We hire out laser marking stations to toolrooms and nameplate shops, and our own fitters repair them at our cost.
We need a bench-top fibre laser marker with a motorised XY table, for plates and trays larger than one marking field.

1. Volume is 200 a year. Works cost is at most €4,500 each, without the laser source.
2. It must use the source we stock: pulsed, 20 W at 1,064 nm, 70 × 290 × 200 mm, 24 V 8 A, air-cooled. Its 2 m fibre cannot be unplugged and ends in a head 270 mm long and 40 mm square at its widest. The beam is 7 mm.
3. One setting marks 110 × 110 mm. The table shifts 400 × 400 mm at 80 mm/s with 10 kg of work and fixture, placed centrally.
4. Neighbouring fields must join within 0.1 mm under that load.
5. Our fixtures bolt down with M6 screws on a 25 mm grid, in patterns up to 200 × 300 mm.
6. Parts are up to 150 mm tall. Height is set once a batch and must hold without power.
7. The operator must see where the mark will fall before firing.
8. It stands on a bench 1,500 mm square, with cables and all table travel inside that. An extraction hood hangs 800 mm above the bench. Total mass is under 80 kg.
9. Supply is one 230 V socket, 500 W. Rooms reach 35 °C and hold metal dust.
10. It works in a screened bay with a door contact. We need an emergency stop and the class 4 controls of EN 60825-1: key, door interlock, emission light, manual restart.
11. Fitters must change drives and power supplies with hand tools, leaving source and fibre in place. We want few kinds of spares.
12. The maker is a jobbing machine shop with two assemblers. No single tool may cost over €3,000, and all tooling together no more than €15,000.

## Design

**Loads to design for**

X carries the Y axis, work plate and work, about 24 kg. The worst tilt comes with Y at its front end: 18 kg stands 232 mm ahead of X's centreline, so 18 × 9.81 × 0.232 = 41 N m. The arm and its slide weigh about 8.5 kg. Taken as if all of it hung at the lens, 499 mm ahead of the column's screw, that is 42 N m. These masses are estimates.

**Decisions**

1. **The work moves and the beam stands still.** One lens for the whole 510 mm would need a focal length of 160 × 510 / 110 = 742 mm. With 127 mm of lens and head above it, that does not fit under the hood. A gantry that carries the head would flex the fibre at every move, and a broken fibre costs a source. The price of a moving table is a swept area of 1,000 × 800 mm.

2. **One slide module serves three times.** X, Y and the column share a body section, rails, blocks, carriage and nut housing, which keeps spares few.
   - The X and Y bodies are 576 mm long: 400 travel, 110 carriage, and 33 at each end for a buffer.
   - Milled from solid, each body would start as 10.9 kg of aluminium. At 600 bodies a year an extrusion die pays, and it should fit the tooling limit where a die-casting mould would not.
   - Two 15 mm rails stand 70 mm apart. The 41 N m puts about 290 N on each of two blocks, plus 60 N of weight and 90 N because the plate's centre stands 73 mm beside the Y axis; the guide is rated at 4.61 kN. On the column, the arm's 42 N m puts about 320 N on each block.

3. **Preloaded ball screws and plain steppers.** A trapezoidal screw is cheaper, but its play would show at every joint between fields.
   - At 80 mm/s the 5 mm lead turns at 960 rpm. The motor still gives 0.4 N m there, or 2π × 0.4 × 0.9 / 0.005 = 450 N.
   - Accelerating 24 kg at 1 m/s² takes 24 N plus friction. The margin guards against lost steps, so encoders are left out for cost.
   - The coupling carries 2 N m against the motor's 1.2. A matched pair of 7001 bearings takes the thrust. Their housing stands 0.7 mm off the end plate, so its screws clamp the outer rings.
   - Four separate spacers would leave the coupling open to fingers. So each motor stands on one bored block, 60 mm square, which closes the coupling in. Two 6 mm holes pass the key to its screws.
   - At the 950 N peak, two buffers of 47 N/mm give 10.1 mm. Metal would meet at 13.3 mm.

4. **The carriage reaches out under the cover.** Its 4.5 mm wings run in a 6.5 mm slot and rise outside as cheeks. The next axis bolts straight onto these, with no adapter plate.

5. **Aluminium base with two ribs.** Steel base and work plates would add 33 kg and break the 80 kg limit.
   - The 600 × 660 × 10 mm plate alone has a second moment of 50,000 mm⁴. Two 40 × 12 mm ribs raise it to about 160,000, if their screws prevent slip.
   - Rubber pads carry the ribs on the bench. On an uneven bench some would hang free, so steel shims from 0.05 mm thick come with the machine. They are 300 mm long, as the farthest pad reaches 260 mm in from the base's edge. The fitter adds shims until each pad grips them.
   - With the table fully forward, 18 kg hangs 186 mm ahead of the front feet: 33 N m. Base plate and column hold it down with 65 N m. Standing loose, it would tip when someone leans on the plate's front edge with (65 − 33) / 0.386 = 83 N, the arm's weight left out. So two M8 bolts, supplied with it, hold the base's rear edge to the bench. Someone leaning with 250 N pulls on the pair with (33 + 250 × 0.386 − 65) / 0.612 = 105 N. Their self-locking nuts are turned only until the washers touch, so that feet and pads keep their load.

6. **Work plate, 600 × 400 × 10 mm.** It has 10 × 15 M6 holes at 25 mm. The five columns above the Y cover are blind, 6.5 mm deep, so no fixture screw reaches the cover.

7. **Height by handwheel.** It changes once a batch, so a third motor and driver would be wasted money.
   - A Tr16 × 4 screw has a lead angle of 5.2°, below a friction angle of about 8.5°, so it holds itself. Lifting takes about 83 N × 7 mm × 0.25 = 0.15 N m.
   - A lever also clamps a slit block on the screw's neck.
   - In the top 23 mm of lift the arm passes the handwheel. A 98 mm wheel would leave 2 mm there, which can trap a finger. The 50 mm wheel leaves 2 + (98 − 50) / 2 = 26 mm, and needs 0.15 / 0.025 = 6 N at its rim.
   - Posts under the lower buffers stop the lens 15 mm above the plate. From there it rises 344 mm.

8. **An open-topped arm.** The extruded housing is 100 × 98 mm, with a screwed lid. Two slit collars hold the fibre head. A glass at 45° passes the laser and reflects a red pointer along the same path. Three screws tilt the pointer on an O-ring.

9. **Mirror motors in slit clamps.** A shaft swing of 10° turns the beam 0.349 rad, and 160 × 0.349 = 55.8 mm covers the half field of 55.
   - The mirror's inertia, about 2.5 × 10⁻⁸ kg m², needs 0.0024 N m to reach 47 rad/s in 0.5 ms. The motor peaks at 0.035, which leaves room for its own rotor.
   - Each motor turns in its clamp to find zero.

10. **Source and electrics in a separate cabinet.** Source and supplies stand either side of an upright chassis.
    - The service panel opens the side with the terminals.
    - Windows of 46 mm in cabinet and arm pass the 40 mm fibre head, and split glands close round the conduit afterwards.
    - Two rear fans should draw about 43 m³/h past the source. At 170 W that air warms by 12 K.

11. **One stop circuit cuts everything but its own 24 V supply.** Key, emergency stop, door contact, start button and contactor coil lie in series on 24 V. The contactor holds itself in, so any trip needs a new start. The stepper drivers' box takes its mains from the cabinet and drops out too.

12. **Each kind of lead has its own socket.** Interlock, home, motor, pedal and link sockets have 2, 3, 4, 5 and 10 pins. X and Y can still be swapped, so those plugs need labels. The Y leads run in a wrapped loop, clipped at both ends. A 22 mm conduit carries fibre and scanner leads.

**Making**

- Extruded 6063: module bodies, covers, carriages, arm housing, and a cabinet section shared by floor and roof. That is five open sections and five dies. Rail seats and body ends are milled in one set-up.
- Milled 6061: plates, end plates, nut housings, head, hood, clamps. Each bearing seat is cut in the same set-up as its dowel holes.
- Turned: head flange, lens ring, bearing housings and sleeves, pointer holder. Stop posts are cut from round bar.
- Sawn bar: base ribs, and motor spacers, which are then bored and drilled.
- Laser-cut 5052: chassis, supply plate, cabinet sides, lid, scales. Flags are laser-cut from stainless sheet. The box is bent from DC01, with relief at its corners.
- Handles are bent from stainless rod. The interface board is etched FR4.
- Bought: guides, screws, bearings, motors, mirrors, lens, marking card, supplies, switches, connectors.

**Assembly**

1. Fit ribs, pads and feet to the base.
2. Build X on the base and Y on X. Tighten the block screws once both end plates are on, with the carriage at the tail, so the screw sets its sideways position. Add the work plate.
3. Build the column, centre its lock block with the lever, bolt it down and add the shelf.
4. Build head and arm together and slide them onto the shelf.
5. Close the cabinet except for roof and sides. Fit the source, lead its fibre head through both windows into the collars, and wire.
6. Fit side, roof and service panel. Zero the mirrors, aim the pointer, then fit hood and lid.
7. Build and connect the driver box.
8. On the bench where it will work, shim the pads, then fit the two bench bolts.

A motor comes off with four screws and one coupling screw.

**Check against the brief**

- Cost: not costed. Shared extrusions, hand-set height and open-loop steppers serve it. Tooling is not costed either; it is mainly five dies. Both need quotes against €4,500 a machine, €3,000 a tool and €15,000 in all, and two assemblers' hours for 200 machines must be worked out.
- Source: met; its 40 mm head passes both 46 mm windows, and the fibre's route takes about 1.7 of its 2 m.
- Travel, speed, load: met by calculation for a central load. Field: not shown at the corners, as told below. The reach covers 507 × 400 mm of the plate; the right end stays out of reach, and some Y travel runs past the plate's edge.
- Joints within 0.1 mm: to be tested. The estimate for bending is 0.06 mm with each pad shimmed to bear, which leaves 0.1 − 0.06 = 0.04 mm for all other errors. Screw lead, squareness and lens errors must be summed against that; the ball screws' accuracy grade is not yet set. If the pads do not bear it is about 0.25 mm, so the shims must be set anew whenever the machine moves.
- Fixtures: met, 225 × 350 mm between outer holes. Screws over the cover must be short.
- Part height: about 170 mm with some 190 mm from lens to work; to be confirmed with the lens.
- Height without power: met by the screw angle; to be tested under vibration.
- Pointer: met at the field's middle; towards the edge the lens bends red light differently, to be tested; the red outline may need its own scale in the marking software.
- Space: met, about 1,360 × 1,275 mm and 663 mm high.
- Mass: first estimated at 60 kg, but pieces and cables add up to about 70; to be weighed.
- Power and 35 °C: to be tested. Source and rear fans take 192 + 24 = 216 of the 500 W; the other loads and the supplies' losses are still to be summed. The source's air leaves at 35 + 12 = 47 °C, to be checked against its data sheet. Dust: missed. Cover lips and block wipers are the table's only seals, and cabinet and driver box draw in unfiltered air. Their intakes need filters, and the air flow must then be measured. The slides' slots need brush strips.
- Safety controls: missed. Those listed are fitted, but not the beam stop that EN 60825-1 also asks for. A single contactor cannot reveal its own welded contact. The arm needs a spring-closed shutter, and a safety relay must check two contactors in series before each start. The single emission lamp must be doubled or made fail-safe.
- Repair: met. The two small supplies need service panel, roof and right side off. A mirror's servo board needs hood, lens and lens ring off. Spares: X and Y share motor and driver, but supplies come in five kinds, which the buyer has yet to accept.

Open: the home sensors are unguarded against metal dust, and each needs a cover. Trade-offs that remain: the small handwheel has no grip and turns slowly: the full lift takes 344 / 4 = 86 turns. The beam is open, so the bay is essential. At the field's corners the optics clear an estimated 7.4 mm for a 7 mm beam. That is 0.2 mm a side, so rays must be traced with the lens maker's data and alignment errors before release.

**Open points, not yet in the model below**

- Holding up its release: filters, slot strips, sensor covers, shutter, second or fail-safe emission lamp, contactors with relay, ray trace to the field's corners. To be worked out are the filters' area against the fans' pressure, the shutter's drive and its place in the arm, and the relay's wiring and room on the chassis.
- Missing from the parts list: shims and bench bolts.

design.py (build123d, millimetres) builds the pieces and their assembly, and ends with product, the parts list, where each made piece names the folder of its shop programs. Its other words: bodies: what moves as one, the first standing still; joins: how the copies of a body hold; joints: a tree, each at 0 in the pose drawn; after: joints that move first; holds_by: the pair that keeps a setting, or hand, or load; stops: copies that meet at the end of a range; couples: gears, screws, belts and cables; cables: drawn only; order: each copy with the way it comes from, and how far; show: about six seconds of the product at work; comes_out: pulls right out; carries: the load of its use; yearly: how many are made in a year; spec: the ratings, loads, sizes and flows of such a product; drives: what moves each axis; tools: tool points with their payload; unit: two parts of one bought reducer or screw. Part 1 of 4:

FILE: design.py
"""Bench-top fibre laser marker with a motorised XY table, a hand-wound column, its source cabinet and driver box."""

import math
from collections import namedtuple

from build123d import *


UP, DOWN, RIGHT, LEFT, BACK, FRONT = (0, 0, 1), (0, 0, -1), (1, 0, 0), (-1, 0, 0), (0, 1, 0), (0, -1, 0)
STANDS = (Align.CENTER, Align.CENTER, Align.MIN)
HANGS = (Align.CENTER, Align.CENTER, Align.MAX)

# ---------------------------------------------------------------- standard holes and fasteners
PITCH = {3: 0.5, 4: 0.7, 5: 0.8, 6: 1, 16: 1.5, 25: 1.5}
CLEARANCE = {3: 3.4, 4: 4.5, 5: 5.5, 6: 6.6}
COUNTERBORE = {3: 6, 4: 7.5, 5: 9.5, 6: 14}
CAP_HEAD = {3: 5.5, 4: 7, 5: 8.5, 6: 10}  # ISO 4762
CAP_KEY = {3: 2.5, 4: 3, 5: 4, 6: 5}
SUNK_HEAD = 2.24  # ISO 10642 head, in thread diameters
DRILL_POINT = 0.3  # a 118 degree point, in diameters
LEAD_IN, REAM_STOCK, CLAMP_SLIT, DOWEL_FLOAT = 0.5, 0.2, 2, 2
CLINCH_D = 4.2  # M3 clinch nut
TAG_T, TOOTHED_T, STUD_FLANGE = 0.8, 0.5, 0.8  # ring terminal, DIN 6798 washer and ISO 13918 stud, all M4
CLIP_T, CLIP_Z, CLIP_REACH = 1.2, 7.2, 14  # P-clip for 12 mm
Holes = namedtuple("Holes", "kind d points way depth through head sink run", defaults=(True, 0, 0, None))


def drilled(d, points, way, depth, through=True):
    return Holes("drilled", d, points, way, depth, through)


def clear(size, points, way, depth):
    return drilled(CLEARANCE[size], points, way, depth)


def tapped(size, points, way, depth, through=False):
    return Holes("tapped", size, points, way, depth, through)


def reamed(d, points, way, depth, through=True):
    return Holes("reamed", d, points, way, depth, through, d + 2 * LEAD_IN)


def pin_seats(points, way):
    """Blind holes for the small dowels, reamed down to the drill's point."""
    return Holes("pin seat", PIN_PRESS, points, way, DOWEL_L - DOWEL_OUT + 0.5, False, PIN_PRESS + 2 * LEAD_IN)


def bored(d, points, way, depth, through=False):
    return Holes("bored", d, points, way, depth, through, d + 2 * LEAD_IN)


def counterbored(size, points, way, depth, sink):
    return Holes("counterbored", CLEARANCE[size], points, way, depth, True, COUNTERBORE[size], sink)


def countersunk(size, points, way, depth):
    return Holes("countersunk", CLEARANCE[size], points, way, depth, True, SUNK_HEAD * size)


def slotted(d, points, way, depth, run, through=True):
    """Milled slots; run leads from the centre of one end to that of the other."""
    return Holes("slotted", d, points, way, depth, through, run=run)


def located(d, points, way, depth, through=True):
    """For a pair of dowels: a reamed hole, and a slot that points at it and takes up any error of pitch."""
    run = (Vector(points[1]) - Vector(points[0])).normalized() * DOWEL_FLOAT
    return [reamed(d, points[:1], way, depth, through), slotted(d, points[1:], way, depth, run, through)]


def both(half, middle=0):
    return middle - half, middle + half


def row(count, pitch, middle=0):
    return [middle + (k - (count - 1) / 2) * pitch for k in range(count)]


def grid(xs, ys, zs):
    """All points with these coordinates; each is a number or several."""
    xs, ys, zs = (v if isinstance(v, (list, tuple)) else [v] for v in (xs, ys, zs))
    return [(x, y, z) for z in zs for y in ys for x in xs]


def polar(radius, angle, centre=(0, 0)):
    return centre[0] + radius * math.cos(math.radians(angle)), centre[1] + radius * math.sin(math.radians(angle))


def bolt_circle(d, z, centre=(0, 0)):
    return [(*polar(d / 2, a, centre), z) for a in (45, 135, 225, 315)]


# ---------------------------------------------------------------- linear module: x along it, z = 0 its underside
BODY_L, COLUMN_L, BODY_W, BODY_H = 576, 564, 125, 56
BODY_FLOOR, BODY_WALL, BODY_BOSS, BODY_R = 4, 3.5, 9.5, 2
SIDE_GROOVES = [(12, 2, 1.5), (27, 1.5, 0.6)]  # height, width, depth
SCALE_L, SCALE_W, SCALE_T, SCALE_Z, SCALE_SPAN = 510, 20, 0.8, 42.5, 500
TICK_W, TICK_DEEP, TICK_EDGE, TICK_LENGTHS = 0.15, 0.3, 1, (9, 7, 5)
END_T, END_H, END_SHOULDER = 12, 67, 58.5
CROWN_FLAT, CROWN_EDGE, CROWN_DROP, CROWN_R = 36, 58.5, 2.5, 60
COVER_T, COVER_LIP = 2.5, 62.5
SCREW_Z, MODULE_H, STROKE = 34, 71, 400
RAIL_L, RAIL_W, RAIL_H, RAIL_Y, RAIL_SEAT, RAIL_SHOULDER = 560, 15, 10, 35, 8, 1  # MGN15 rail
BLOCK_L, BLOCK_W, BLOCK_H, BLOCK_X, BLOCK_HOLES = 42, 32, 16, 33, (20, 25)  # MGN15C block
CARRIAGE_L, CARRIAGE_W, CARRIAGE_TOP, CHANNEL_W, CHANNEL_TOP = 110, 104, 61.5, 37, 54
CARRIAGE_FOOT = RAIL_SEAT + BLOCK_H
CHEEK_Y, CHEEK_W, CHEEK_H = 68.5, 10, 14
WING_Z = MODULE_H - CHEEK_H
NUT_D, NUT_PCD, NUT_FLANGE = 28, 38, 10  # SFU1605 nut
NUT_HOUSING_L, NUT_HOUSING_W, NUT_HOUSING_H = 40, CHANNEL_W - 0.06, 2 * (CHANNEL_TOP - SCREW_Z)
BALL_LEAD, LIFT_LEAD = 5, 4
FIXED_BEARING, TAIL_BEARING, THRUST_BEARING = (12, 28, 8), (10, 26, 8), (10, 24, 9)  # 7001, 6000, 51100
HOUSING_D, HOUSING_L, HOUSING_SEAT, HOUSING_BORE, HOUSING_PCD = 48, 16, 12, 23, 38
HOUSING_NIP = 0.7  # the housing stands off the plate, so that its screws clamp the outer rings
PLATE_SEAT = 2 * FIXED_BEARING[2] - HOUSING_SEAT
SLEEVE_D, SLEEVE_BORE, SLEEVE_L, SLEEVE_EDGE = 16, 12.1, 9, 0.3
SPACER_S, SPACER_BORE, SPACER_L, SPACER_KEY = 60, 50, 50, 6
MOTOR_S, MOTOR_L, MOTOR_PITCH, MOTOR_FLANGE, MOTOR_SHAFT = 56.4, 60, 47.14, 5, 21  # NEMA 23
MOTOR_CAP, MOTOR_SEAM = 9, 0.4
COUPLING_D, COUPLING_L, COUPLING_GAP = 25, 30, 7
BUFFER_D, BUFFER_L, BUFFER_AT = 20, 30, (both(39), 40)  # a pair stalls the drive within 10 mm, and metal would meet at 13.3
DOWEL_D, DOWEL_L, DOWEL_OUT = 5, 10, 4  # ISO 2338 m6
DOWEL_PRESS, DOWEL_SLIP = 4.98, 5.03  # reamed: tight in one piece, free in the other
PIN_D, PIN_PRESS, PIN_SLIP = 3, 2.98, 3.03  # the small dowels, of the same length
SENSOR_X, SENSOR_Z, SENSOR_PITCH, SENSOR_EAR = 231, SIDE_GROOVES[0][0], 19, 3
FLAG_T, FLAG_X, FLAG_Z, FLAG_PITCH, FLAG_HEAD, FLAG_FINGER = 1, 24, 64, 24, (34, 12), (20, 42)
BASE_SCREW_X, MOUNT_Y = 170, 47.5
Y_MIDDLE = -32  # the Y module's middle, from the X module's centre line
PORT_Y, PORT_Z = both(57), (7, 46)
COVER_SCREW_Y = both(26.5)

RAIL_TAPS = tapped(3, grid(row(14, 40), both(RAIL_Y), RAIL_SEAT), DOWN, RAIL_SEAT, True)
RAIL_HOLES = counterbored(3, grid(row(14, 40), 0, RAIL_H), DOWN, RAIL_H, 4.5)
BLOCK_TAPS = tapped(3, grid(row(2, BLOCK_HOLES[0]), row(2, BLOCK_HOLES[1]), BLOCK_H), DOWN, 4)
BODY_BASE_HOLES = clear(5, grid(both(BASE_SCREW_X), both(MOUNT_Y), BODY_FLOOR), DOWN, BODY_FLOOR)
BODY_CROSS_HOLES = clear(5, grid(both(CHEEK_Y, Y_MIDDLE), both(MOUNT_Y), BODY_FLOOR), DOWN, BODY_FLOOR)
BODY_DOWELS = located(DOWEL_SLIP, grid(both(CHEEK_Y, Y_MIDDLE), 0, 0), UP, BODY_FLOOR)
BODY_CLIP_TAP = tapped(4, [(-275, -MOUNT_Y, 0)], UP, BODY_FLOOR, True)
SENSOR_TAPS = tapped(3, grid(row(2, SENSOR_PITCH, SENSOR_X), -BODY_W / 2, SENSOR_Z), BACK, BODY_BOSS, True)
END_HOLES = counterbored(4, grid(PORT_Y, PORT_Z, END_T), DOWN, END_T, 4.5)
END_COVER_TAPS = tapped(3, grid(COVER_SCREW_Y, END_H, END_T / 2), FRONT, 4.5)  # they end above the threads of the motor's upper screws
END_PIN_HOLES = located(PIN_SLIP, grid(both(RAIL_Y), RAIL_SEAT / 2, 0), UP, DOWEL_OUT + 1, False)
BUFFER_TAPS = tapped(6, grid(*BUFFER_AT, 0), UP, 8)
MOTOR_TAPS = tapped(5, grid(row(2, MOTOR_PITCH), row(2, MOTOR_PITCH, SCREW_Z), END_T), DOWN, END_T, True)
HOUSING_HOLES = counterbored(4, bolt_circle(HOUSING_PCD, END_T, (0, SCREW_Z)), DOWN, END_T, 4.5)
HOUSING_TAPS = tapped(4, bolt_circle(HOUSING_PCD, 0), UP, HOUSING_L, True)
FIXED_SEAT = bored(FIXED_BEARING[1], [(0, SCREW_Z, 0)], UP, PLATE_SEAT)
TAIL_SEAT = bored(TAIL_BEARING[1], [(0, SCREW_Z, 0)], UP, TAIL_BEARING[2] + 1)
SHAFT_HOLE = drilled(HOUSING_BORE, [(0, SCREW_Z, 0)], UP, END_T)
BLOCK_SCREW_HOLES = counterbored(3, [(x + a, y + b, CARRIAGE_TOP) for x, y, _ in grid(both(BLOCK_X), both(RAIL_Y), 0) for a, b, _ in BLOCK_TAPS.points], DOWN, CARRIAGE_TOP - CARRIAGE_FOOT, 21)
NUT_HOUSING_TAPS = tapped(4, grid(both(14), NUT_HOUSING_H / 2, (-22, -34)), FRONT, 8)
NUT_HOUSING_HOLES = clear(4, [(CARRIAGE_L / 2 + z, x, CARRIAGE_TOP) for x, _, z in NUT_HOUSING_TAPS.points], DOWN, CARRIAGE_TOP - CHANNEL_TOP)
NUT_TAPS = tapped(5, bolt_circle(NUT_PCD, 0), DOWN, 12)
NUT_SEAT = bored(NUT_D, [(0, 0, 0)], DOWN, NUT_HOUSING_L, True)
CHEEK_TAPS = tapped(5, grid(both(MOUNT_Y), both(CHEEK_Y), MODULE_H), DOWN, CHEEK_H, True)
CHEEK_DOWELS = reamed(DOWEL_PRESS, grid(0, both(CHEEK_Y), MODULE_H), DOWN, DOWEL_L - DOWEL_OUT, False)
CHEEK_HOLES = clear(4, grid(both(FLAG_X), both(CHEEK_Y), WING_Z), UP, CHEEK_H)
FLAG_TAPS = tapped(3, grid(row(2, FLAG_PITCH, FLAG_X), -CHEEK_Y - CHEEK_W / 2, FLAG_Z), BACK, 6)
FLAG_HOLES = clear(3, grid(row(2, FLAG_PITCH), 0, FLAG_T), DOWN, FLAG_T)

# ---------------------------------------------------------------- base, table and column
FOOT_H, PLATE_T, PLATE_R, PLATE_EDGE, GRID_PITCH = 15, 10, 3, 1, 25
BASE_TOP = FOOT_H + PLATE_T
BASE_L, BASE_W, BASE_X, BASE_Y, FOOT_INSET = 600, 660, 75, 260, 24
RIB_L, RIB_W, RIB_H, RIB_X, RIB_Y = 600, 40, 12, (-180, 55), -10  # under the base plate, from the X module to the column
PAD_D, PAD_H, PAD_Y = 30, FOOT_H - RIB_H, (-282, -90, 260)
X_AT, Y_AT, Z_AT = -88, -135, -26  # each carriage from its module's middle, towards the drive end
TABLE_L, TABLE_W, TABLE_SHIFT = 600, 400, 73
COLUMN_X, COLUMN_Y = -113, 515
COLUMN_FOOT_L, COLUMN_FOOT_W = 150, 130
POST_L, THRUST_SEAT, BUSH_D = 50, 4, 14
NECK_D, NECK_PLAY = 11, 0.04  # under the 11.5 root of Tr16 x 4
LOCK_W, LOCK_H, LOCK_T, LOCK_X, LOCK_ROOT = 48, 24, 18, -2, -14
TOP_FLOAT = 0.5  # the top bearing floats each way, so that the screw stands on its thrust bearing at any sawn length
LEVER_L, LEVER_STUD, LEVER_X, LEVER_SLEEVE = 48, 55, 12, (10, 6.4, 30)
WHEEL_D, WHEEL_H, WHEEL_HUB_D, WHEEL_HUB_H, WHEEL_GAP, WHEEL_BORE_L = 50, 23, 40, 12, 5, 24  # leaves 26 mm for fingers beside the raised arm

COLUMN_FOOT_HOLES = clear(6, grid(both(63), both(53, SCREW_Z), 0), UP, PLATE_T)
COLUMN_FOOT_SCREWS = counterbored(4, grid(PORT_Y, PORT_Z, PLATE_T), DOWN, PLATE_T, 4.5)
COLUMN_FOOT_DOWELS = located(DOWEL_SLIP, grid(both(67), SCREW_Z, PLATE_T), DOWN, PLATE_T)
SOLE_HOLES = clear(4, grid(PORT_Y, PORT_Z, 0), UP, END_T)
SOLE_SEAT = bored(THRUST_BEARING[1], [(0, SCREW_Z, 0)], UP, THRUST_SEAT)
SOLE_BUSH = reamed(BUSH_D, [(0, SCREW_Z, THRUST_SEAT)], UP, END_T - THRUST_SEAT)
POST_HOLES = counterbored(4, grid(*BUFFER_AT, END_T), DOWN, END_T, 4.5)
POST_TAPS = [tapped(6, [(0, 0, 0)], UP, 10), tapped(4, [(0, 0, POST_L)], DOWN, 10)]
CAP_SEAT = TAIL_SEAT._replace(depth=TAIL_BEARING[2] + 2 * TOP_FLOAT)
LOCK_HOLES = counterbored(4, grid(-20, both(6, SCREW_Z), -LOCK_T), UP, LOCK_T, 4.5)
LOCK_TAPS = tapped(4, [(x, y, 0) for x, y, _ in LOCK_HOLES.points], UP, 8)
LOCK_SHAFT_HOLE = reamed(NECK_D, [(0, SCREW_Z, -LOCK_T)], UP, LOCK_T)
LOCK_JAW_HOLE = clear(6, [(LEVER_X, SCREW_Z - LOCK_H / 2, -LOCK_T / 2)], BACK, (LOCK_H - CLAMP_SLIT) / 2)
LEVER_TAP = tapped(6, [(LEVER_X, SCREW_Z + CLAMP_SLIT / 2, -LOCK_T / 2)], BACK, LOCK_JAW_HOLE.depth, True)
LEVER_HOLE = drilled(LEVER_SLEEVE[0] + 1, [((LOCK_T - COLUMN_L) / 2, -LEVER_X, BODY_FLOOR)], DOWN, BODY_FLOOR)
BASE_GRID = tapped(6, grid(row(10, GRID_PITCH, 105), row(8, GRID_PITCH, -65), 0), DOWN, PLATE_T, True)
BASE_FOOT_HOLES = counterbored(6, grid(both(BASE_L / 2 - FOOT_INSET), both(BASE_W / 2 - FOOT_INSET), 0), DOWN, PLATE_T, 6)
BASE_BENCH_HOLES = drilled(9, grid(both(BASE_L / 2 - 50), BASE_W / 2 - FOOT_INSET, 0), DOWN, PLATE_T)  # for two M8 bolts through the bench, against tipping
RIB_HOLES = counterbored(5, grid(0, (-258, -230, -200, -30, 70, 170, 230, 290), -RIB_H), UP, RIB_H, 5.5)  # closest where the table's moment comes in
BASE_RIB_TAPS = tapped(5, grid(RIB_X, [RIB_Y + y for _, y, _ in RIB_HOLES.points], 0), DOWN, PLATE_T, True)
BASE_AXIS_TAPS = tapped(5, [(x - BASE_X, y - BASE_Y, 0) for x, y, _ in BODY_BASE_HOLES.points], DOWN, PLATE_T, True)
BASE_DOWELS = reamed(DOWEL_PRESS, grid(both(CHEEK_Y, Y_MIDDLE - BASE_X), -BASE_Y, 0)
                     + [(COLUMN_X + y - BASE_X, COLUMN_Y + x - BASE_Y, 0) for h in COLUMN_FOOT_DOWELS for x, y, _ in h.points], DOWN, DOWEL_L - DOWEL_OUT, False)
BASE_COLUMN_TAPS = tapped(6, [(COLUMN_X + y - BASE_X, COLUMN_Y + x - BASE_Y, 0) for x, y, _ in COLUMN_FOOT_HOLES.points], DOWN, PLATE_T, True)
BASE_CLIP_TAP = tapped(4, [(-265, 143, 0)], DOWN, PLATE_T, True)
TABLE_COLUMNS, TABLE_ROWS = row(10, GRID_PITCH, -140), row(15, GRID_PITCH)
TABLE_GRID = tapped(6, grid(TABLE_COLUMNS[:5], TABLE_ROWS, 0), DOWN, PLATE_T, True)
TABLE_BLIND_GRID = tapped(6, grid(TABLE_COLUMNS[5:], TABLE_ROWS, 0), DOWN, 6.5)  # blind, so that no fixture screw reaches the Y cover
TABLE_SPARE_TAPS = tapped(6, grid(both(285), both(175), 0) + grid(both(77, 205), both(75, 115), 0), DOWN, PLATE_T, True)
TABLE_TAPS = tapped(4, grid(both(CHEEK_Y, -TABLE_SHIFT), both(FLAG_X), -PLATE_T), UP, 7.2)
TABLE_DOWELS = located(DOWEL_SLIP, grid(both(CHEEK_Y, -TABLE_SHIFT), 0, -PLATE_T), UP, DOWEL_OUT + 1, False)

# ---------------------------------------------------------------- shelf: x = 0 on the cheeks, z = 0 at the carriage's middle
LIFT_PLATE_W, SHELF_TOP, SHELF_W, SHELF_L, SHELF_Y, ARM_SLIDE = 152, 39, 104, 190, -20, 20
GUSSET_S, GUSSET_R = CARRIAGE_L / 2 + SHELF_TOP - PLATE_T, 66
ARM_X, ARM_Y, ARM_SCREW_X, SLOT_Y = 64, -425, 42, (-95, 30)
LIFT_PLATE_HOLES = counterbored(5, grid(PLATE_T, both(CHEEK_Y), both(MOUNT_Y)), LEFT, PLATE_T, 5.5)
LIFT_PLATE_DOWELS = located(DOWEL_SLIP, grid(0, both(CHEEK_Y), 0), RIGHT, PLATE_T)
SHELF_TAPS = tapped(5, grid(PLATE_T, (-55, -20, 55), SHELF_TOP - PLATE_T / 2), RIGHT, 12)
GUSSET_BACK_TAPS = tapped(5, grid(PLATE_T, 0, (5, -35)), RIGHT, 12)
GUSSET_TOP_TAPS = tapped(5, grid((40, 75), 0, SHELF_TOP - PLATE_T), DOWN, 12)
LIFT_PLATE_SINKS = countersunk(5, [(0, y, z) for _, y, z in SHELF_TAPS.points + GUSSET_BACK_TAPS.points], RIGHT, PLATE_T)
SHELF_SINKS = countersunk(5, [(x, y, SHELF_TOP) for x, y, _ in GUSSET_TOP_TAPS.points], DOWN, PLATE_T)
SHELF_SLOTS = slotted(CLEARANCE[5], grid(both(ARM_SCREW_X, ARM_X), SLOT_Y, SHELF_TOP - PLATE_T), UP, PLATE_T, (0, ARM_SLIDE, 0))
SHELF_GUIDES = slotted(DOWEL_SLIP, grid(ARM_X + 25, (-95, 50), SHELF_TOP), DOWN, PLATE_T, (0, ARM_SLIDE, 0))  # the arm's dowels keep it square as it slides

# ---------------------------------------------------------------- arm: origin under the middle of its front face
ARM_L, ARM_W, ARM_H, ARM_R = 500, 100, 98, 3
ARM_FLOOR, ARM_WALL, ARM_BOSS, LID_T, LID_PLAY = 6, 3, 13, 3, 0.8
ARM_GROOVES, ARM_GROOVE = (76, 82, 88), (1.5, 0.6)  # heights; width and depth
ARM_TUBE_L = ARM_L - 2 * PLATE_T
BEAM_X, BEAM_Z, BEAM_BORE = -12, 33, 16
FLANGE_D, FLANGE_L, FLANGE_PIN_X, SPIGOT_D, SPIGOT_L, SPIGOT_PLAY = 60, 21, 22, 24, 3, 0.05
DSUB_X, DSUB_Z, DSUB_PITCH, DSUB_CUT, DSUB_HOOD = 39, 28, 33.3, (11, 28, 3), (15, 40, 3)  # D-sub DA-15, beside the beam
DSUB_FLANGE, JACK_POST_H, DSUB_PLUG_L, DSUB_PLAY = 1, 5.5, 36.5, 1
FIBRE_HEAD_D, FIBRE_HEAD_Y, FIBRE_HEAD_L = 30, 95, 270
CLAMP_W, CLAMP_T, CLAMP_X, CLAMP_TOP, CLAMP_Y = 46, 16, 4, 20, (125, 200)
CLAMP_H = BEAM_Z - ARM_FLOOR
COMBINER_Y, COMBINER_W, COMBINER_TOP, COMBINER_THROAT, COMBINER_BACK, COMBINER_R, GLASS = 50, 24, 34, 26, 28, 5.5, (28, 20, 2)
POINTER_D, POINTER_L, POINTER_Y, POINTER_NOSE = 9, 16, -2, 4
HOLDER_D, HOLDER_T, HOLDER_PCD, HOLDER_GAP, TILT_CORD = 28, 8, 19, 2, 2.5  # the O-ring is squeezed by a fifth, and allows 2 degrees each way
COMBINER_SIDE = [(16, COMBINER_THROAT), (16, 16), (-14, -14), (-14, -CLAMP_H), (COMBINER_BACK, -CLAMP_H), (COMBINER_BACK, COMBINER_TOP), (-17, COMBINER_TOP), (-17, COMBINER_THROAT)]
ARM_PORT_X, ARM_PORT_Z = both(43), (7, 89)
ARM_END_TAPS = [tapped(4, grid(ARM_PORT_X, y, ARM_PORT_Z), way, 12) for y, way in ((PLATE_T, BACK), (ARM_L - PLATE_T, FRONT))]
ARM_PLATE_HOLES = counterbored(4, grid(ARM_PORT_X, 0, ARM_PORT_Z), BACK, PLATE_T, 4.5)
ARM_SHELF_TAPS = tapped(5, grid(both(ARM_SCREW_X), [y - ARM_Y for y in SLOT_Y], 0), UP, ARM_BOSS, True)
ARM_DOWELS = reamed(DOWEL_PRESS, [(x - ARM_X, y - ARM_Y, 0) for x, y, _ in SHELF_GUIDES.points], UP, ARM_FLOOR)
LID_SINKS = countersunk(3, grid(both(40.5), row(3, 210), LID_T), DOWN, LID_T)
LID_TAPS = tapped(3, [(x, y + ARM_L / 2, ARM_H - LID_T) for x, y, _ in LID_SINKS.points], DOWN, 7)
FLANGE_HOLES = clear(4, grid(both(19), both(14), 0), UP, FLANGE_L)  # wide enough for a key to pass beside the combiner
FLANGE_PINS = [pin_seats([(FLANGE_PIN_X, 0, z)], way) for z, way in ((0, UP), (FLANGE_L, DOWN))]
ARM_FLANGE_HOLES = clear(4, [(BEAM_X + x, PLATE_T, BEAM_Z + z) for x, z, _ in FLANGE_HOLES.points], FRONT, PLATE_T)
ARM_SPIGOT_SEAT = reamed(SPIGOT_D, [(BEAM_X, 0, BEAM_Z)], BACK, PLATE_T)
ARM_PIN_SLOT = slotted(PIN_SLIP, [(BEAM_X + FLANGE_PIN_X, 0, BEAM_Z)], BACK, DOWEL_OUT + 1, (DOWEL_FLOAT, 0, 0), False)
FIBRE_WINDOW, ARM_GLAND_Z = (46, 46, 6.5), 40  # passes the 40 mm isolator, which can't be taken off its fibre
GLAND_S, GLAND_T, GLAND_PITCH = 64, 4, 52  # split conduit gland
GLAND_HOLES = clear(4, grid(row(2, GLAND_PITCH), row(2, GLAND_PITCH), GLAND_T), DOWN, GLAND_T)
ARM_GLAND_TAPS = tapped(4, [(x, 0, ARM_GLAND_Z + z) for x, z, _ in GLAND_HOLES.points], BACK, PLATE_T, True)
CLAMP_SEAT = bored(FIBRE_HEAD_D, [(0, CLAMP_T / 2, 0)], FRONT, CLAMP_T, True)
CLAMP_HOLE = clear(4, [(21, 0, CLAMP_TOP)], DOWN, CLAMP_TOP - CLAMP_SLIT / 2)
CLAMP_TAP = tapped(4, [(x, y, -CLAMP_SLIT / 2) for x, y, _ in CLAMP_HOLE.points], DOWN, 10)
CLAMP_FOOT_TAPS = tapped(4, grid(both(12), 0, -CLAMP_H), UP, 8)
ARM_CLAMP_SINKS = countersunk(4, [(BEAM_X + x, y, 0) for y in CLAMP_Y for x, _, _ in CLAMP_FOOT_TAPS.points], UP, ARM_FLOOR)
COMBINER_TAPS = tapped(4, grid(0, (-5, 20), -CLAMP_H), UP, 8)
COMBINER_BEAM_HOLE = drilled(12, [(0, COMBINER_BACK, 0)], FRONT, 36)
POINTER_HOLE = drilled(POINTER_D + 0.5, [(0, POINTER_Y, COMBINER_TOP)], DOWN, COMBINER_TOP - COMBINER_THROAT)
HOLDER_BORE = POINTER_D + 0.1
HOLDER_HOLES = clear(3, [(*polar(HOLDER_PCD / 2, a), HOLDER_T) for a in (30, 150, 270)], DOWN, HOLDER_T)
TILT_TAPS = tapped(3, [(x, POINTER_Y + y, COMBINER_TOP) for x, y, _ in HOLDER_HOLES.points], DOWN, POINTER_HOLE.depth, True)
POINTER_TAP = tapped(3, [(0, HOLDER_D / 2, HOLDER_T / 2)], FRONT, 10, True)
ARM_COMBINER_SINKS = countersunk(4, [(BEAM_X + x, COMBINER_Y + y, 0) for x, y, _ in COMBINER_TAPS.points], UP, ARM_FLOOR)

# ---------------------------------------------------------------- scan head: origin on its underside, on the lens's axis
HEAD_W, HEAD_L, HEAD_H, HEAD_R, HEAD_X, HEAD_BACK, HEAD_SEAM = 100, 125, 98, 3, -7, 53, 53
HEAD_Y = HEAD_BACK - HEAD_L / 2
HEAD_FLOOR, HEAD_SIDE, HEAD_END, HEAD_POCKET_R = 8, 8.5, 10, 8.5
HOOD_WALL, HOOD_TOP, HOOD_POCKET_R, LIP_H, LIP_PLAY = 3, 3, 6.5, 10, 0.2
HOOD_SCREW_PITCH, HOOD_SCREW_Z = 58, HEAD_SEAM + LIP_H / 2
FIN_L, FIN_W, FIN_DEEP, FIN_Y, FIN_Z = 70, 2.5, 3, 8, row(9, 4, 26)
MIRROR_GAP, GALVO_D, GALVO_NOSE, GALVO_SHOULDER, GALVO_L = 15, 22, 16, 44, 60
MIRROR_W, MIRROR_L, MIRROR_T = 15, 24, 1.5
SHAFT_BACK, BEAM_LIFT = 0.5, 0.7  # each shaft lies behind its mirror's face, and the combiner glass lifts the beam
FIRST_X, FIRST_Y = -MIRROR_GAP - SHAFT_BACK, -SHAFT_BACK
SECOND_X, SECOND_Z = SHAFT_BACK, BEAM_Z + BEAM_LIFT + SHAFT_BACK
MOUNT_X, MOUNT_W, MOUNT_T, MOUNT_BACK, MOUNT_R = -5, 52, 23, 24, 6.5
MOUNT_TOP, MOUNT_LEG_Y, MOUNT_LEFT = BEAM_Z + GALVO_SHOULDER, MOUNT_T / 2 - GALVO_SHOULDER, MOUNT_X - MOUNT_W / 2
STRAP_TOP, STRAP_ROOT, GALVO_SCREW_AT = SECOND_Z + GALVO_D / 2 + 5, -9, 15.5  # the lower clamp has a jaw 5 thick
LENS_D, LENS_H, LENS_THREAD, LENS_THREAD_L = 90, 15, 85, 5.5  # M85 x 1 field lens
LENS_NOSE, LENS_APERTURE = 21.5, 45  # passes a 7 mm beam to the corners of the 110 mm field
RING_H, RING_WEB, RING_BORE, RING_SPIGOT_D, RING_SPIGOT_L, RING_PCD, RING_RELIEF = 14, 6, 48, 52, 2, 70, (86, 2)
SERVO_X, SERVO_Y = HEAD_X + HEAD_W / 2 - HEAD_SIDE - 7, (-32.5, 11.5)
SERVO_TAPS = tapped(3, grid(3, both(16), 0), UP, 6)
RING_SINKS = countersunk(3, bolt_circle(RING_PCD, -RING_WEB), UP, RING_WEB)
HEAD_RING_TAPS = tapped(3, bolt_circle(RING_PCD, 0), UP, HEAD_FLOOR, True)
HEAD_RING_SEAT = bored(RING_SPIGOT_D, [(0, 0, 0)], UP, HEAD_FLOOR, True)
HEAD_MOUNT_HOLES = counterbored(4, grid(both(12, MOUNT_X), -35, 0), UP, HEAD_FLOOR, 4.5)
MOUNT_PINS = pin_seats(grid(both(20, MOUNT_X), MOUNT_LEG_Y, HEAD_FLOOR), UP)
HEAD_PIN_HOLES = located(PIN_SLIP, [(x, y, 0) for x, y, _ in MOUNT_PINS.points], UP, HEAD_FLOOR)
HEAD_SERVO_SINKS = countersunk(3, [(SERVO_X + a, y + b, 0) for y in SERVO_Y for a, b, _ in SERVO_TAPS.points], UP, HEAD_FLOOR)
HEAD_FLANGE_TAPS = tapped(4, [(x - MIRROR_GAP, HEAD_BACK, BEAM_Z + z) for x, z, _ in FLANGE_HOLES.points], FRONT, HEAD_END, True)
HEAD_SPIGOT_SEAT = reamed(SPIGOT_D, [(-MIRROR_GAP, HEAD_BACK, BEAM_Z)], FRONT, HEAD_END)
HEAD_PIN_SLOT = ARM_PIN_SLOT._replace(points=[(FLANGE_PIN_X - MIRROR_GAP, HEAD_BACK, BEAM_Z)], way=FRONT)
HEAD_SOCKET_TAPS = tapped(3, grid(DSUB_X - MIRROR_GAP, HEAD_BACK, row(2, DSUB_PITCH, DSUB_Z)), FRONT, 6.5)
HOOD_SINKS = [countersunk(3, grid(row(2, HOOD_SCREW_PITCH, HEAD_X), HEAD_BACK - HEAD_L, HOOD_SCREW_Z), BACK, HOOD_WALL),
              *(countersunk(3, grid(x, row(2, HOOD_SCREW_PITCH, HEAD_Y), HOOD_SCREW_Z), way, HOOD_WALL) for x, way in zip(both(HEAD_W / 2, HEAD_X), (RIGHT, LEFT)))]
LIP_TAPS = [tapped(3, [tuple(Vector(p) + Vector(h.way) * (HOOD_WALL + LIP_PLAY)) for p in h.points], h.way, wall - HOOD_WALL - LIP_PLAY, True)
            for h, wall in zip(HOOD_SINKS, (HEAD_END, HEAD_SIDE, HEAD_SIDE))]
MOUNT_TAPS = tapped(4, [(x, y, HEAD_FLOOR) for x, y, _ in HEAD_MOUNT_HOLES.points], UP, 10)
GALVO_SEATS = [reamed(GALVO_D, [(FIRST_X, FIRST_Y, MOUNT_TOP)], DOWN, MOUNT_T), reamed(GALVO_D, [(SECOND_X, -GALVO_SHOULDER, SECOND_Z)], BACK, MOUNT_T)]
GALVO_KEY_HOLE = drilled(COUNTERBORE[4], [(GALVO_SCREW_AT, MOUNT_LEG_Y, MOUNT_TOP)], DOWN, MOUNT_TOP - STRAP_TOP - CLAMP_SLIT)
GALVO_JAW_HOLES = [clear(4, [(MOUNT_LEFT, GALVO_SCREW_AT, MOUNT_TOP - 9)], RIGHT, FIRST_X - MOUNT_LEFT - CLAMP_SLIT / 2),
                   clear(4, [(GALVO_SCREW_AT, MOUNT_LEG_Y, STRAP_TOP)], DOWN, STRAP_TOP - SECOND_Z - CLAMP_SLIT / 2)]
GALVO_TAPS = [tapped(4, [tuple(Vector(h.points[0]) + Vector(h.way) * (h.depth + CLAMP_SLIT))], h.way, 10) for h in GALVO_JAW_HOLES]

# ---------------------------------------------------------------- source cabinet: origin under the middle of its front face
CABINET_X, CABINET_Y, SMALL_FOOT_H = -679, 219, 8
CABINET_W, CABINET_L, CABINET_H, CABINET_R = 208, 445, 384, 4
DECK_L, DECK_T, DECK_LIP, DECK_BOSS, DECK_PORT_X, DECK_PORT_Z = CABINET_L - 2 * PLATE_T, 3, 12, 9, 93, 8
GROOVE_FLOOR, GROOVE_WALL, GROOVE_PLAY, PANEL_PLAY = 5, 2, 0.4, 0.8
SIDE_T, CHASSIS_T, CHASSIS_X = 2, 3, 12
SIDE_X = CABINET_W / 2 - GROOVE_WALL - (SIDE_T + GROOVE_PLAY) / 2
SILL_W, SILL_H, SILL_Z = 14, 17, 11.5  # floor and roof have a rebate on the left, for the service panel
INTAKE_W, INTAKE_L = 3, 40  # laser-cut air slots
PANEL_L, PANEL_H = DECK_L - PANEL_PLAY, CABINET_H - 2 * GROOVE_FLOOR - PANEL_PLAY
SOURCE_X, SOURCE_Z, SOURCE_SIZE = 52.5, 151, (70, 290, 200)
VENT_Z, VENT_D = both(43, SOURCE_Z), 4
PETALS = range(0, 360, 60)
ROSETTE = [(0, 0), *(polar(7, a + 30) for a in PETALS), *(polar(13.5, a) for a in range(0, 360, 30)), *(polar(20.5, a) for a in PETALS),
           *(p for a in PETALS for p in (*(polar(12.5, a + b, polar(20.5, a)) for b in row(5, 27)), polar(25.5, a + 30)))]
SWITCH_X, SWITCH_Z, SWITCH_PANEL, POCKET_R = row(3, 58), 339, 3, 8.5
FRONT_POCKETS, REAR_POCKET = [((0, SWITCH_Z), (164, 46)), ((-44, 180), (84, 256))], ((-44, 254), (90, 210))  # middle and size
START_Z, SOCKET_X, INTERLOCK_Z = 286, -43, 304
Fan = namedtuple("Fan", "size thick pitch screw")
FAN, BOX_FAN, FAN_X = Fan(80, 38, 71.5, 4), Fan(40, 10, 32, 3), 56
INLET_AT, INLET_CUT = (-60, 60), (28.5, 48.5, 3)  # IEC C14 inlet with switch
HANDLE_D, HANDLE_SPAN, HANDLE_H, HANDLE_R, HANDLE_Y = 8, 116, 24, 12, both(170, CABINET_L / 2)
FERRULE_D, FERRULE_H, FERRULE_FLOOR = 12, 4, 1
DECK_PORTS = [tapped(4, grid(row(3, DECK_PORT_X), y, DECK_PORT_Z), way, 12) for y, way in ((PLATE_T, BACK), (CABINET_L - PLATE_T, FRONT))]
DECK_FOOT_TAPS = tapped(4, grid(both(DECK_PORT_X), both(170, CABINET_L / 2), 0), UP, 8.1)
DECK_HANDLE_HOLES = clear(4, grid(row(2, HANDLE_SPAN), HANDLE_Y, DECK_T), DOWN, DECK_T)
DECK_PANEL_TAPS = tapped(4, grid(SIDE_T - CABINET_W / 2, row(3, 145, CABINET_L / 2), SILL_Z), RIGHT, 8)
DECK_EARTH_TAP = tapped(4, [(-DECK_PORT_X - 1, 295, SILL_H)], DOWN, 6.5)
PANEL_HOLES = clear(4, grid([y - CABINET_L / 2 for _, y, _ in DECK_PANEL_TAPS.points], both(CABINET_H / 2 - SILL_Z), 0), UP, SIDE_T)
PANEL_SLOTS = grid(row(8, 22, -55), -125, 0)  # beside the foot of the laser supply
HANDLE_TAPS = tapped(4, grid(row(2, HANDLE_SPAN), 0, 0), UP, 9)
CABINET_PORT_Z = (DECK_PORT_Z, CABINET_H - DECK_PORT_Z)
FRONT_HOLES = counterbored(4, grid(row(3, DECK_PORT_X), 0, CABINET_PORT_Z), BACK, PLATE_T, 4.5)
FRONT_VENTS = drilled(VENT_D, [(SOURCE_X + a, 0, z + b) for z in VENT_Z for a, b in ROSETTE], BACK, PLATE_T)
FRONT_SOURCE_SINKS = countersunk(4, grid(both(28, SOURCE_X), 0, both(77, SOURCE_Z)), BACK, PLATE_T)
SWITCH_HOLES = drilled(22.3, grid(SWITCH_X, 0, SWITCH_Z), BACK, SWITCH_PANEL)  # 22 mm panel devices
START_HOLE = SWITCH_HOLES._replace(points=[(SWITCH_X[0], 0, START_Z)])
REAR_HOLES = counterbored(4, grid(row(3, DECK_PORT_X), 0, CABINET_PORT_Z), FRONT, PLATE_T, 4.5)
VENT_SLOT_W, VENT_SLOT_PITCH = 6, 9.5
REAR_SLOTS = [(FAN_X, z, length) for v in VENT_Z for z, length in zip(row(7, VENT_SLOT_PITCH, v), (46, 62, 70, 72, 70, 62, 46))]  # x, z and length: the fans' outlets
FAN_TAPS = tapped(4, [p for z in VENT_Z for p in grid(row(2, FAN.pitch, FAN_X), -PLATE_T, row(2, FAN.pitch, z))], BACK, PLATE_T, True)
INLET_TAPS = tapped(3, grid(both(20, INLET_AT[0]), 0, INLET_AT[1]), FRONT, 6.5)
REAR_GLAND_Z = 300
REAR_GLAND_TAPS = tapped(4, [(FAN_X + x, 0, REAR_GLAND_Z + z) for x, z, _ in GLAND_HOLES.points], FRONT, 7.2)
FRONT_EARTH_TAP, REAR_EARTH_TAP = tapped(4, [(-60, PLATE_T, 32)], FRONT, 6.5), tapped(4, [(-20, -PLATE_T, 32)], BACK, 6.5)
CORD_TAP = tapped(16, [(-20, 0, 120)], FRONT, PLATE_T, True)  # M16 x 1.5 cable gland
USB_HOLE = drilled(22.3, [(SOCKET_X - 29, 0, SWITCH_Z)], FRONT, SWITCH_PANEL)
REAR_SOCKET_HOLES = drilled(16.2, grid((SOCKET_X + 3, SOCKET_X + 32), 0, SWITCH_Z), FRONT, SWITCH_PANEL)  # GX16
INTERLOCK_HOLE = REAR_SOCKET_HOLES._replace(points=[(USB_HOLE.points[0][0], 0, INTERLOCK_Z)])
Unit = namedtuple("Unit", "size holes at")  # length, width and height; fixing holes; y and z on the chassis
SUPPLY_ENTRY, UNIT_WASHER_T = 2, 0.8  # an M3 screw that enters a supply deeper can touch live parts; washers make up the tray's thin sheet
LASER_SUPPLY = Unit((215, 115, 30), tapped(4, grid(both(75), both(25), 0), UP, 5), (160, 88))
GALVO_SUPPLY = Unit((129, 97, 30), tapped(3, grid(both(39), 0, 0), UP, SUPPLY_ENTRY), (125, 203))
CARD_SUPPLY = Unit((78, 51, 28), tapped(3, grid(both(27.5), 0, 0), UP, SUPPLY_ENTRY), (125, 285))
CONTROL_SUPPLY = CARD_SUPPLY._replace(at=(125, 342))
CONTACTOR = Unit((75, 45, 60), clear(3, grid(both(42), 0, 3), DOWN, 3), (330, 190))
MAINS_BLOCK = Unit((50, 30, 20), clear(3, grid(both(30), 0, 3), DOWN, 3), (330, 142))
EARTH_BAR = Unit((110, 10, 8), clear(4, grid(both(49), 0, 8), DOWN, 8), (342, 42))
BLOCK_WAYS, BAR_WAYS = row(5, 9), row(12, 7)
MOTOR_SUPPLY = Unit((159, 97, 30), tapped(3, grid(both(58.5), both(38.5), 0), UP, SUPPLY_ENTRY), (-42, -50))
CARD_SIZE, CARD_AT, STANDOFF_D, STANDOFF_L = (140, 100), (280, 305), 4.2, 10
CHASSIS_NOTCH = (62, 44)  # behind the switches
CARD_HOLES = drilled(3.2, grid(both(65), both(45), 1.6), DOWN, 1.6)
SUPPLY_PLATE, SUPPLY_PLATE_AT = (240, 232), (160, 140)
SUPPLY_PLATE_HOLES = clear(3, grid(both(114, SUPPLY_PLATE_AT[0]), (35, 215), 0), UP, SIDE_T)
LASER_SUPPLY_HOLES, GALVO_SUPPLY_HOLES, *CHASSIS_UNIT_HOLES = (
    clear(size, [(u.at[0] + a, u.at[1] + b, sheet) for a, b, _ in u.holes.points], DOWN, sheet)
    for u, size, sheet in ((LASER_SUPPLY, 4, SIDE_T), (GALVO_SUPPLY, 3, SIDE_T), (CARD_SUPPLY, 3, CHASSIS_T), (CONTROL_SUPPLY, 3, CHASSIS_T), (EARTH_BAR, 4, CHASSIS_T)))
CHASSIS_HEAD_HOLES = drilled(10, [(x, y, 0) for x, y, _ in LASER_SUPPLY_HOLES.points + GALVO_SUPPLY_HOLES.points], UP, CHASSIS_T)
CHASSIS_NUT_HOLES = drilled(CLINCH_D, [(x, y, CHASSIS_T) for x, y, _ in SUPPLY_PLATE_HOLES.points] + [(u.at[0] + a, u.at[1], CHASSIS_T) for u in (CONTACTOR, MAINS_BLOCK) for a, _, _ in u.holes.points], DOWN, CHASSIS_T)
CHASSIS_CARD_HOLES = drilled(STANDOFF_D, [(CARD_AT[0] + a, CARD_AT[1] + b, CHASSIS_T) for a, b, _ in CARD_HOLES.points], DOWN, CHASSIS_T)
CHASSIS_SOURCE_HOLES = clear(4, grid((30, 290), both(85, SOURCE_Z), 0), UP, CHASSIS_T)
CHASSIS_GROMMET_HOLES = drilled(30, [(350, 100, 0), (390, 260, 0)], UP, CHASSIS_T)
CHASSIS_EARTH_HOLE = clear(4, [(405, 72, CHASSIS_T)], DOWN, CHASSIS_T)
SOURCE_TAPS = [tapped(4, [(x - SOURCE_X, 0, z - SOURCE_Z) for x, _, z in FRONT_SOURCE_SINKS.points], BACK, 8),
               tapped(4, [(CHASSIS_X + CHASSIS_T / 2 - SOURCE_X, y - PLATE_T, z - SOURCE_Z) for y, z, _ in CHASSIS_SOURCE_HOLES.points], RIGHT, 9)]

# ---------------------------------------------------------------- driver box: origin under its middle
BOX_X, BOX_Y, BOX_W, BOX_L, BOX_H = -473, 378, 200, 300, 106
SHEET_T, SHEET_R, BOX_PLAY = 1.2, 1.2, 0.5
TAB_L, TAB_H, RETURN_L, RIM_L, CORNER_RELIEF = 224, 22, 18, 10, 2.8  # the end walls have a return at each side and a rim on top
TRAY_W, TRAY_H = BOX_W - 2 * SHEET_T, BOX_H - SHEET_T - BOX_PLAY
TAB_SCREWS, RETURN_SCREWS = [(y, 13) for y in both(100)], [(y, 86) for y in both(BOX_L / 2 - 10)]  # y and z
BOX_FAN_AT, BOX_VENT_W = (-52, 32), 4.5
BOX_VENTS = list(zip(row(6, 6, BOX_FAN_AT[1]), (22, 32, 36, 36, 32, 22)))  # z and length of the fan's outlets
COVER_SLOTS = [(y, 45) for y in row(10, 12, -55)]  # y and z, beside the drivers' fins
DRIVER_X, DRIVER_Y = (32, 72), -40
DRIVER_HOLES = clear(3, grid(0, both(56), 3), DOWN, 3)
BOARD_L, BOARD_W, BOARD_T, BOARD_AT = 100, 64, 1.6, (-35, 85)
BOARD_HOLES = drilled(3.2, grid(both(BOARD_L / 2 - 4.5), both(BOARD_W / 2 - 4.5), BOARD_T), DOWN, BOARD_T)
BOARD_PLUGS = {"J1": (-30, -25), "J2": (12, -25), "J3": (28, -25), "J4": (-26, 25), "J5": (41, 14), "J6": (41, -4), "J7": (0, 25), "J8": (24, 25)}
TRAY_FOOT_HOLES = drilled(5.4, grid(both(80), both(138), SHEET_T), DOWN, SHEET_T)
TRAY_UNIT_HOLES = clear(3, [(MOTOR_SUPPLY.at[0] - b, MOTOR_SUPPLY.at[1] + a, 0) for a, b, _ in MOTOR_SUPPLY.holes.points], UP, SHEET_T)
TRAY_DRIVER_HOLES = drilled(CLINCH_D, [(x, DRIVER_Y + b, 0) for x in DRIVER_X for _, b, _ in DRIVER_HOLES.points], UP, SHEET_T)
TRAY_BOARD_HOLES = drilled(STANDOFF_D, [(BOARD_AT[0] + a, BOARD_AT[1] + b, 0) for a, b, _ in BOARD_HOLES.points], UP, SHEET_T)
TRAY_EARTH_HOLES = clear(4, grid(row(3, 25, 44), -118, 0), UP, SHEET_T)  # one each for inlet, supply and cover
BOX_INLET_AT, BOX_INLET_CUT = (-24, 50), (27.4, 19.8, 1.5)  # IEC C14 inlet, snap-in
TRAY_SOCKET_HOLES = drilled(16.2, grid(row(5, 35), BOX_L / 2, 70), FRONT, SHEET_T)  # GX16
TRAY_FAN_HOLES = clear(BOX_FAN.screw, grid(row(2, BOX_FAN.pitch, BOX_FAN_AT[0]), BOX_L / 2, row(2, BOX_FAN.pitch, BOX_FAN_AT[1])), FRONT, SHEET_T)
TRAY_TAB_HOLES = [drilled(CLINCH_D, [(s * (TRAY_W / 2 - SHEET_T), y, z) for y, z in TAB_SCREWS + RETURN_SCREWS], (s, 0, 0), SHEET_T) for s in (-1, 1)]
BOX_COVER_HOLES = [clear(3, [(s * BOX_W / 2, y, z) for y, z in TAB_SCREWS + RETURN_SCREWS], (-s, 0, 0), SHEET_T) for s in (-1, 1)]


# ================================================================ features
def mouths(*rows, out=0):
    """A place at each hole's mouth, or so far out of it, with z pointing out of the hole."""
    return [Plane(Vector(p) - Vector(h.way) * out, z_dir=-Vector(h.way)).location for h in rows for p in h.points]


def seats(*rows):
    """Where the screws of these holes bear."""
    return [place for h in rows for place in mouths(h, out=-h.sink)]


def pilot(h):
    """Diameter and depth of the hole that is drilled before the tap or reamer."""
    return (h.d - PITCH[h.d], h.depth + 1.6 * PITCH[h.d]) if h.kind == "tapped" else (round(h.d - REAM_STOCK, 1), h.depth + 0.6)


def slot_outlines(h):
    run = Vector(h.run)
    with BuildSketch(*[Plane(p, run, h.way) for p in h.points]) as outlines:
        SlotCenterToCenter(run.length, h.d)
    return outlines.sketch


def cut_holes(*rows):
    """Cuts rows of holes, with their counterbores, countersinks and lead-ins, in the part being built."""
    for h in rows:
        if h.kind == "slotted":
            extrude(slot_outlines(h), h.depth, mode=Mode.SUBTRACT)
            continue
        with Locations(*mouths(h)):
            Cylinder(h.d / 2, h.depth, align=HANGS, mode=Mode.SUBTRACT)
            if h.kind in ("tapped", "reamed") and not h.through:
                Cylinder(pilot(h)[0] / 2, pilot(h)[1], align=HANGS, mode=Mode.SUBTRACT)
            if h.kind == "pin seat":
                with Locations((0, 0, -h.depth)):
                    Cone(0, h.d / 2, DRILL_POINT * h.d, align=HANGS, mode=Mode.SUBTRACT)
            if h.sink:
                Cylinder(h.head / 2, h.sink, align=HANGS, mode=Mode.SUBTRACT)
            elif h.head:
                Cone(h.d / 2, h.head / 2, (h.head - h.d) / 2, align=HANGS, mode=Mode.SUBTRACT)


def symmetric(half):
    """The corners of an outline, from those of its right half, bottom to top."""
    return [*half, *((-x, y) for x, y in reversed(half))]

def corners_at(sketch, x, y):
    return [v for v in sketch.vertices() if math.dist((abs(v.X), v.Y), (x, y)) < 0.01]


def port_taps(length):
    return [tapped(4, grid(s * length / 2, PORT_Y, PORT_Z), (-s, 0, 0), 11) for s in (-1, 1)]


def end_pins(length):
    """The dowels under the rails, which put each end plate's bearing on the nut's line."""
    return [pin_seats(grid(s * length / 2, both(RAIL_Y), RAIL_SEAT / 2), (-s, 0, 0)) for s in (-1, 1)]


def cover_sinks(length):
    return countersunk(3, grid(both((length + END_T) / 2), COVER_SCREW_Y, END_H + COVER_T), DOWN, COVER_T)


def ticks():
    """Place and length of each millimetre tick."""
    return [(k - SCALE_SPAN / 2, TICK_LENGTHS[0 if k % 10 == 0 else 1 if k % 5 == 0 else 2]) for k in range(SCALE_SPAN + 1)]


# ================================================================ made pieces: modules
def body_section(seat_stock=0):
    side, seat, shoulder = BODY_W / 2, RAIL_SEAT + seat_stock, RAIL_SEAT + RAIL_SHOULDER
    wall, boss, (inner, outer) = side - BODY_WALL, side - BODY_BOSS, both(RAIL_W / 2, RAIL_Y)
    with BuildSketch() as section:
        Polygon(*symmetric([(side, 0), (side, BODY_H), (wall, BODY_H), (wall, PORT_Z[1] + 7), (boss, PORT_Z[1] + 4), (boss, PORT_Z[1] - 4), (wall, PORT_Z[1] - 7),
                            (wall, SENSOR_Z + 7), (boss, SENSOR_Z + 4), (boss, BODY_FLOOR), (outer, BODY_FLOOR), (outer, seat), (inner + seat_stock, seat),
                            (inner + seat_stock, shoulder), (inner - 3, shoulder), (inner - 5, BODY_FLOOR)]), align=None)
        fillet(corners_at(section, side, 0), BODY_R)
        for height, width, depth in [*SIDE_GROOVES, (SCALE_Z, SCALE_W + 0.5, SCALE_T)]:
            with Locations((-side, height), (side, height)):
                Rectangle(2 * depth, width, mode=Mode.SUBTRACT)
    return section.sketch


def make_axis_body():
    with BuildPart() as body:
        extrude(Plane.YZ * body_section(), BODY_L / 2, both=True)
        cut_holes(RAIL_TAPS, BODY_BASE_HOLES, BODY_CROSS_HOLES, *BODY_DOWELS, BODY_CLIP_TAP, SENSOR_TAPS, *port_taps(BODY_L), *end_pins(BODY_L))
    return body.part


def make_column_body():
    with BuildPart() as body:
        extrude(Plane.YZ * body_section(), COLUMN_L / 2, both=True)
        cut_holes(RAIL_TAPS, LEVER_HOLE, *port_taps(COLUMN_L), *end_pins(COLUMN_L))
    return body.part


def end_outline():
    with BuildSketch() as outline:
        Polygon(*symmetric([(BODY_W / 2, 0), (BODY_W / 2, END_SHOULDER), (CROWN_EDGE, END_H - CROWN_DROP), (CROWN_FLAT, END_H)]), align=None)
        fillet(corners_at(outline, CROWN_FLAT, END_H), CROWN_R)
        for corner in ((BODY_W / 2, 0), (BODY_W / 2, END_SHOULDER), (CROWN_EDGE, END_H - CROWN_DROP)):
            fillet(corners_at(outline, *corner), BODY_R)
    return outline.sketch


def cover_section():
    crown, edge = (CROWN_FLAT, END_H + COVER_T), (CROWN_EDGE + 1.5, END_H - CROWN_DROP + 2)
    with BuildSketch() as section:
        Polygon(*symmetric([(BODY_W / 2, COVER_LIP), edge, crown]), align=None)
        fillet(corners_at(section, *crown), CROWN_R)
        fillet(corners_at(section, *edge), 2 * BODY_R)
        add(end_outline(), mode=Mode.SUBTRACT)
    return section.sketch


def make_axis_cover(length=BODY_L):
    with BuildPart() as cover:
        extrude(Plane.YZ * cover_section(), length / 2 + END_T, both=True)
        cut_holes(cover_sinks(length))
    return cover.part


def make_column_cover():
    return make_axis_cover(COLUMN_L)


def make_motor_end_plate():
    with BuildPart() as plate:
        extrude(end_outline(), END_T)
        cut_holes(FIXED_SEAT, SHAFT_HOLE, END_HOLES, HOUSING_HOLES, MOTOR_TAPS, BUFFER_TAPS, END_COVER_TAPS, *END_PIN_HOLES)
    return plate.part


def make_tail_end_plate():
    with BuildPart() as plate:
        extrude(end_outline(), END_T)
        cut_holes(TAIL_SEAT, END_HOLES, BUFFER_TAPS, END_COVER_TAPS, *END_PIN_HOLES)
    return plate.part


def make_column_cap():
    with BuildPart() as plate:
        extrude(end_outline(), END_T)
        cut_holes(CAP_SEAT, SHAFT_HOLE, END_HOLES, LOCK_TAPS, BUFFER_TAPS, END_COVER_TAPS, *END_PIN_HOLES)
    return plate.part


def make_column_sole():
    with BuildPart() as plate:
        extrude(end_outline(), END_T)
        cut_holes(SOLE_SEAT, SOLE_BUSH, SOLE_HOLES, POST_HOLES, END_COVER_TAPS, *END_PIN_HOLES)
    return plate.part


def make_column_foot():
    with BuildPart() as foot:
        with BuildSketch(), Locations((0, SCREW_Z)):
            RectangleRounded(COLUMN_FOOT_L, COLUMN_FOOT_W, PLATE_R)
        extrude(amount=PLATE_T)
        cut_holes(COLUMN_FOOT_HOLES, COLUMN_FOOT_SCREWS, *COLUMN_FOOT_DOWELS)
    return foot.part


def carriage_section(stock=0):
    (inner, outer), foot, cheek = both(CHEEK_W / 2, CHEEK_Y), CARRIAGE_FOOT - stock, MODULE_H + stock
    with BuildSketch() as section:
        Polygon(*symmetric([(CHANNEL_W / 2 - stock, CHANNEL_TOP - stock), (CHANNEL_W / 2 - stock, foot), (CARRIAGE_W / 2, foot), (CARRIAGE_W / 2, WING_Z),
                            (outer, WING_Z), (outer, cheek), (inner, cheek), (inner, CARRIAGE_TOP)]), align=None)
    return section.sketch


def make_carriage():  # its wings pass under the cover's lips and rise as cheeks
    with BuildPart() as carriage:
        extrude(Plane.YZ * carriage_section(), CARRIAGE_L / 2, both=True)
        cut_holes(BLOCK_SCREW_HOLES, NUT_HOUSING_HOLES, CHEEK_TAPS, CHEEK_DOWELS, CHEEK_HOLES, FLAG_TAPS)
    return carriage.part


def make_nut_housing():
    with BuildPart() as housing:
        with BuildSketch():
            RectangleRounded(NUT_HOUSING_W, NUT_HOUSING_H, 1)
        extrude(amount=-NUT_HOUSING_L)
        cut_holes(NUT_SEAT, NUT_TAPS, NUT_HOUSING_TAPS)
    return housing.part


def make_bearing_housing():  # the outer bearing stands out of it and centres it in the end plate
    with BuildPart() as housing:
        Cylinder(HOUSING_D / 2, HOUSING_L, align=STANDS)
        chamfer(housing.edges().filter_by(GeomType.CIRCLE), LEAD_IN)
        Hole(HOUSING_BORE / 2)
        cut_holes(bored(FIXED_BEARING[1], [(0, 0, 0)], UP, HOUSING_SEAT - HOUSING_NIP), HOUSING_TAPS)
    return housing.part


def tube(outside, bore, length, edge=0):
    with BuildPart() as ring:
        Cylinder(outside / 2, length, align=STANDS)
        if edge:
            chamfer(ring.edges().filter_by(GeomType.CIRCLE), edge)
        Hole(bore / 2)
    return ring.part


def make_bearing_sleeve():
    return tube(SLEEVE_D, SLEEVE_BORE, SLEEVE_L, SLEEVE_EDGE)
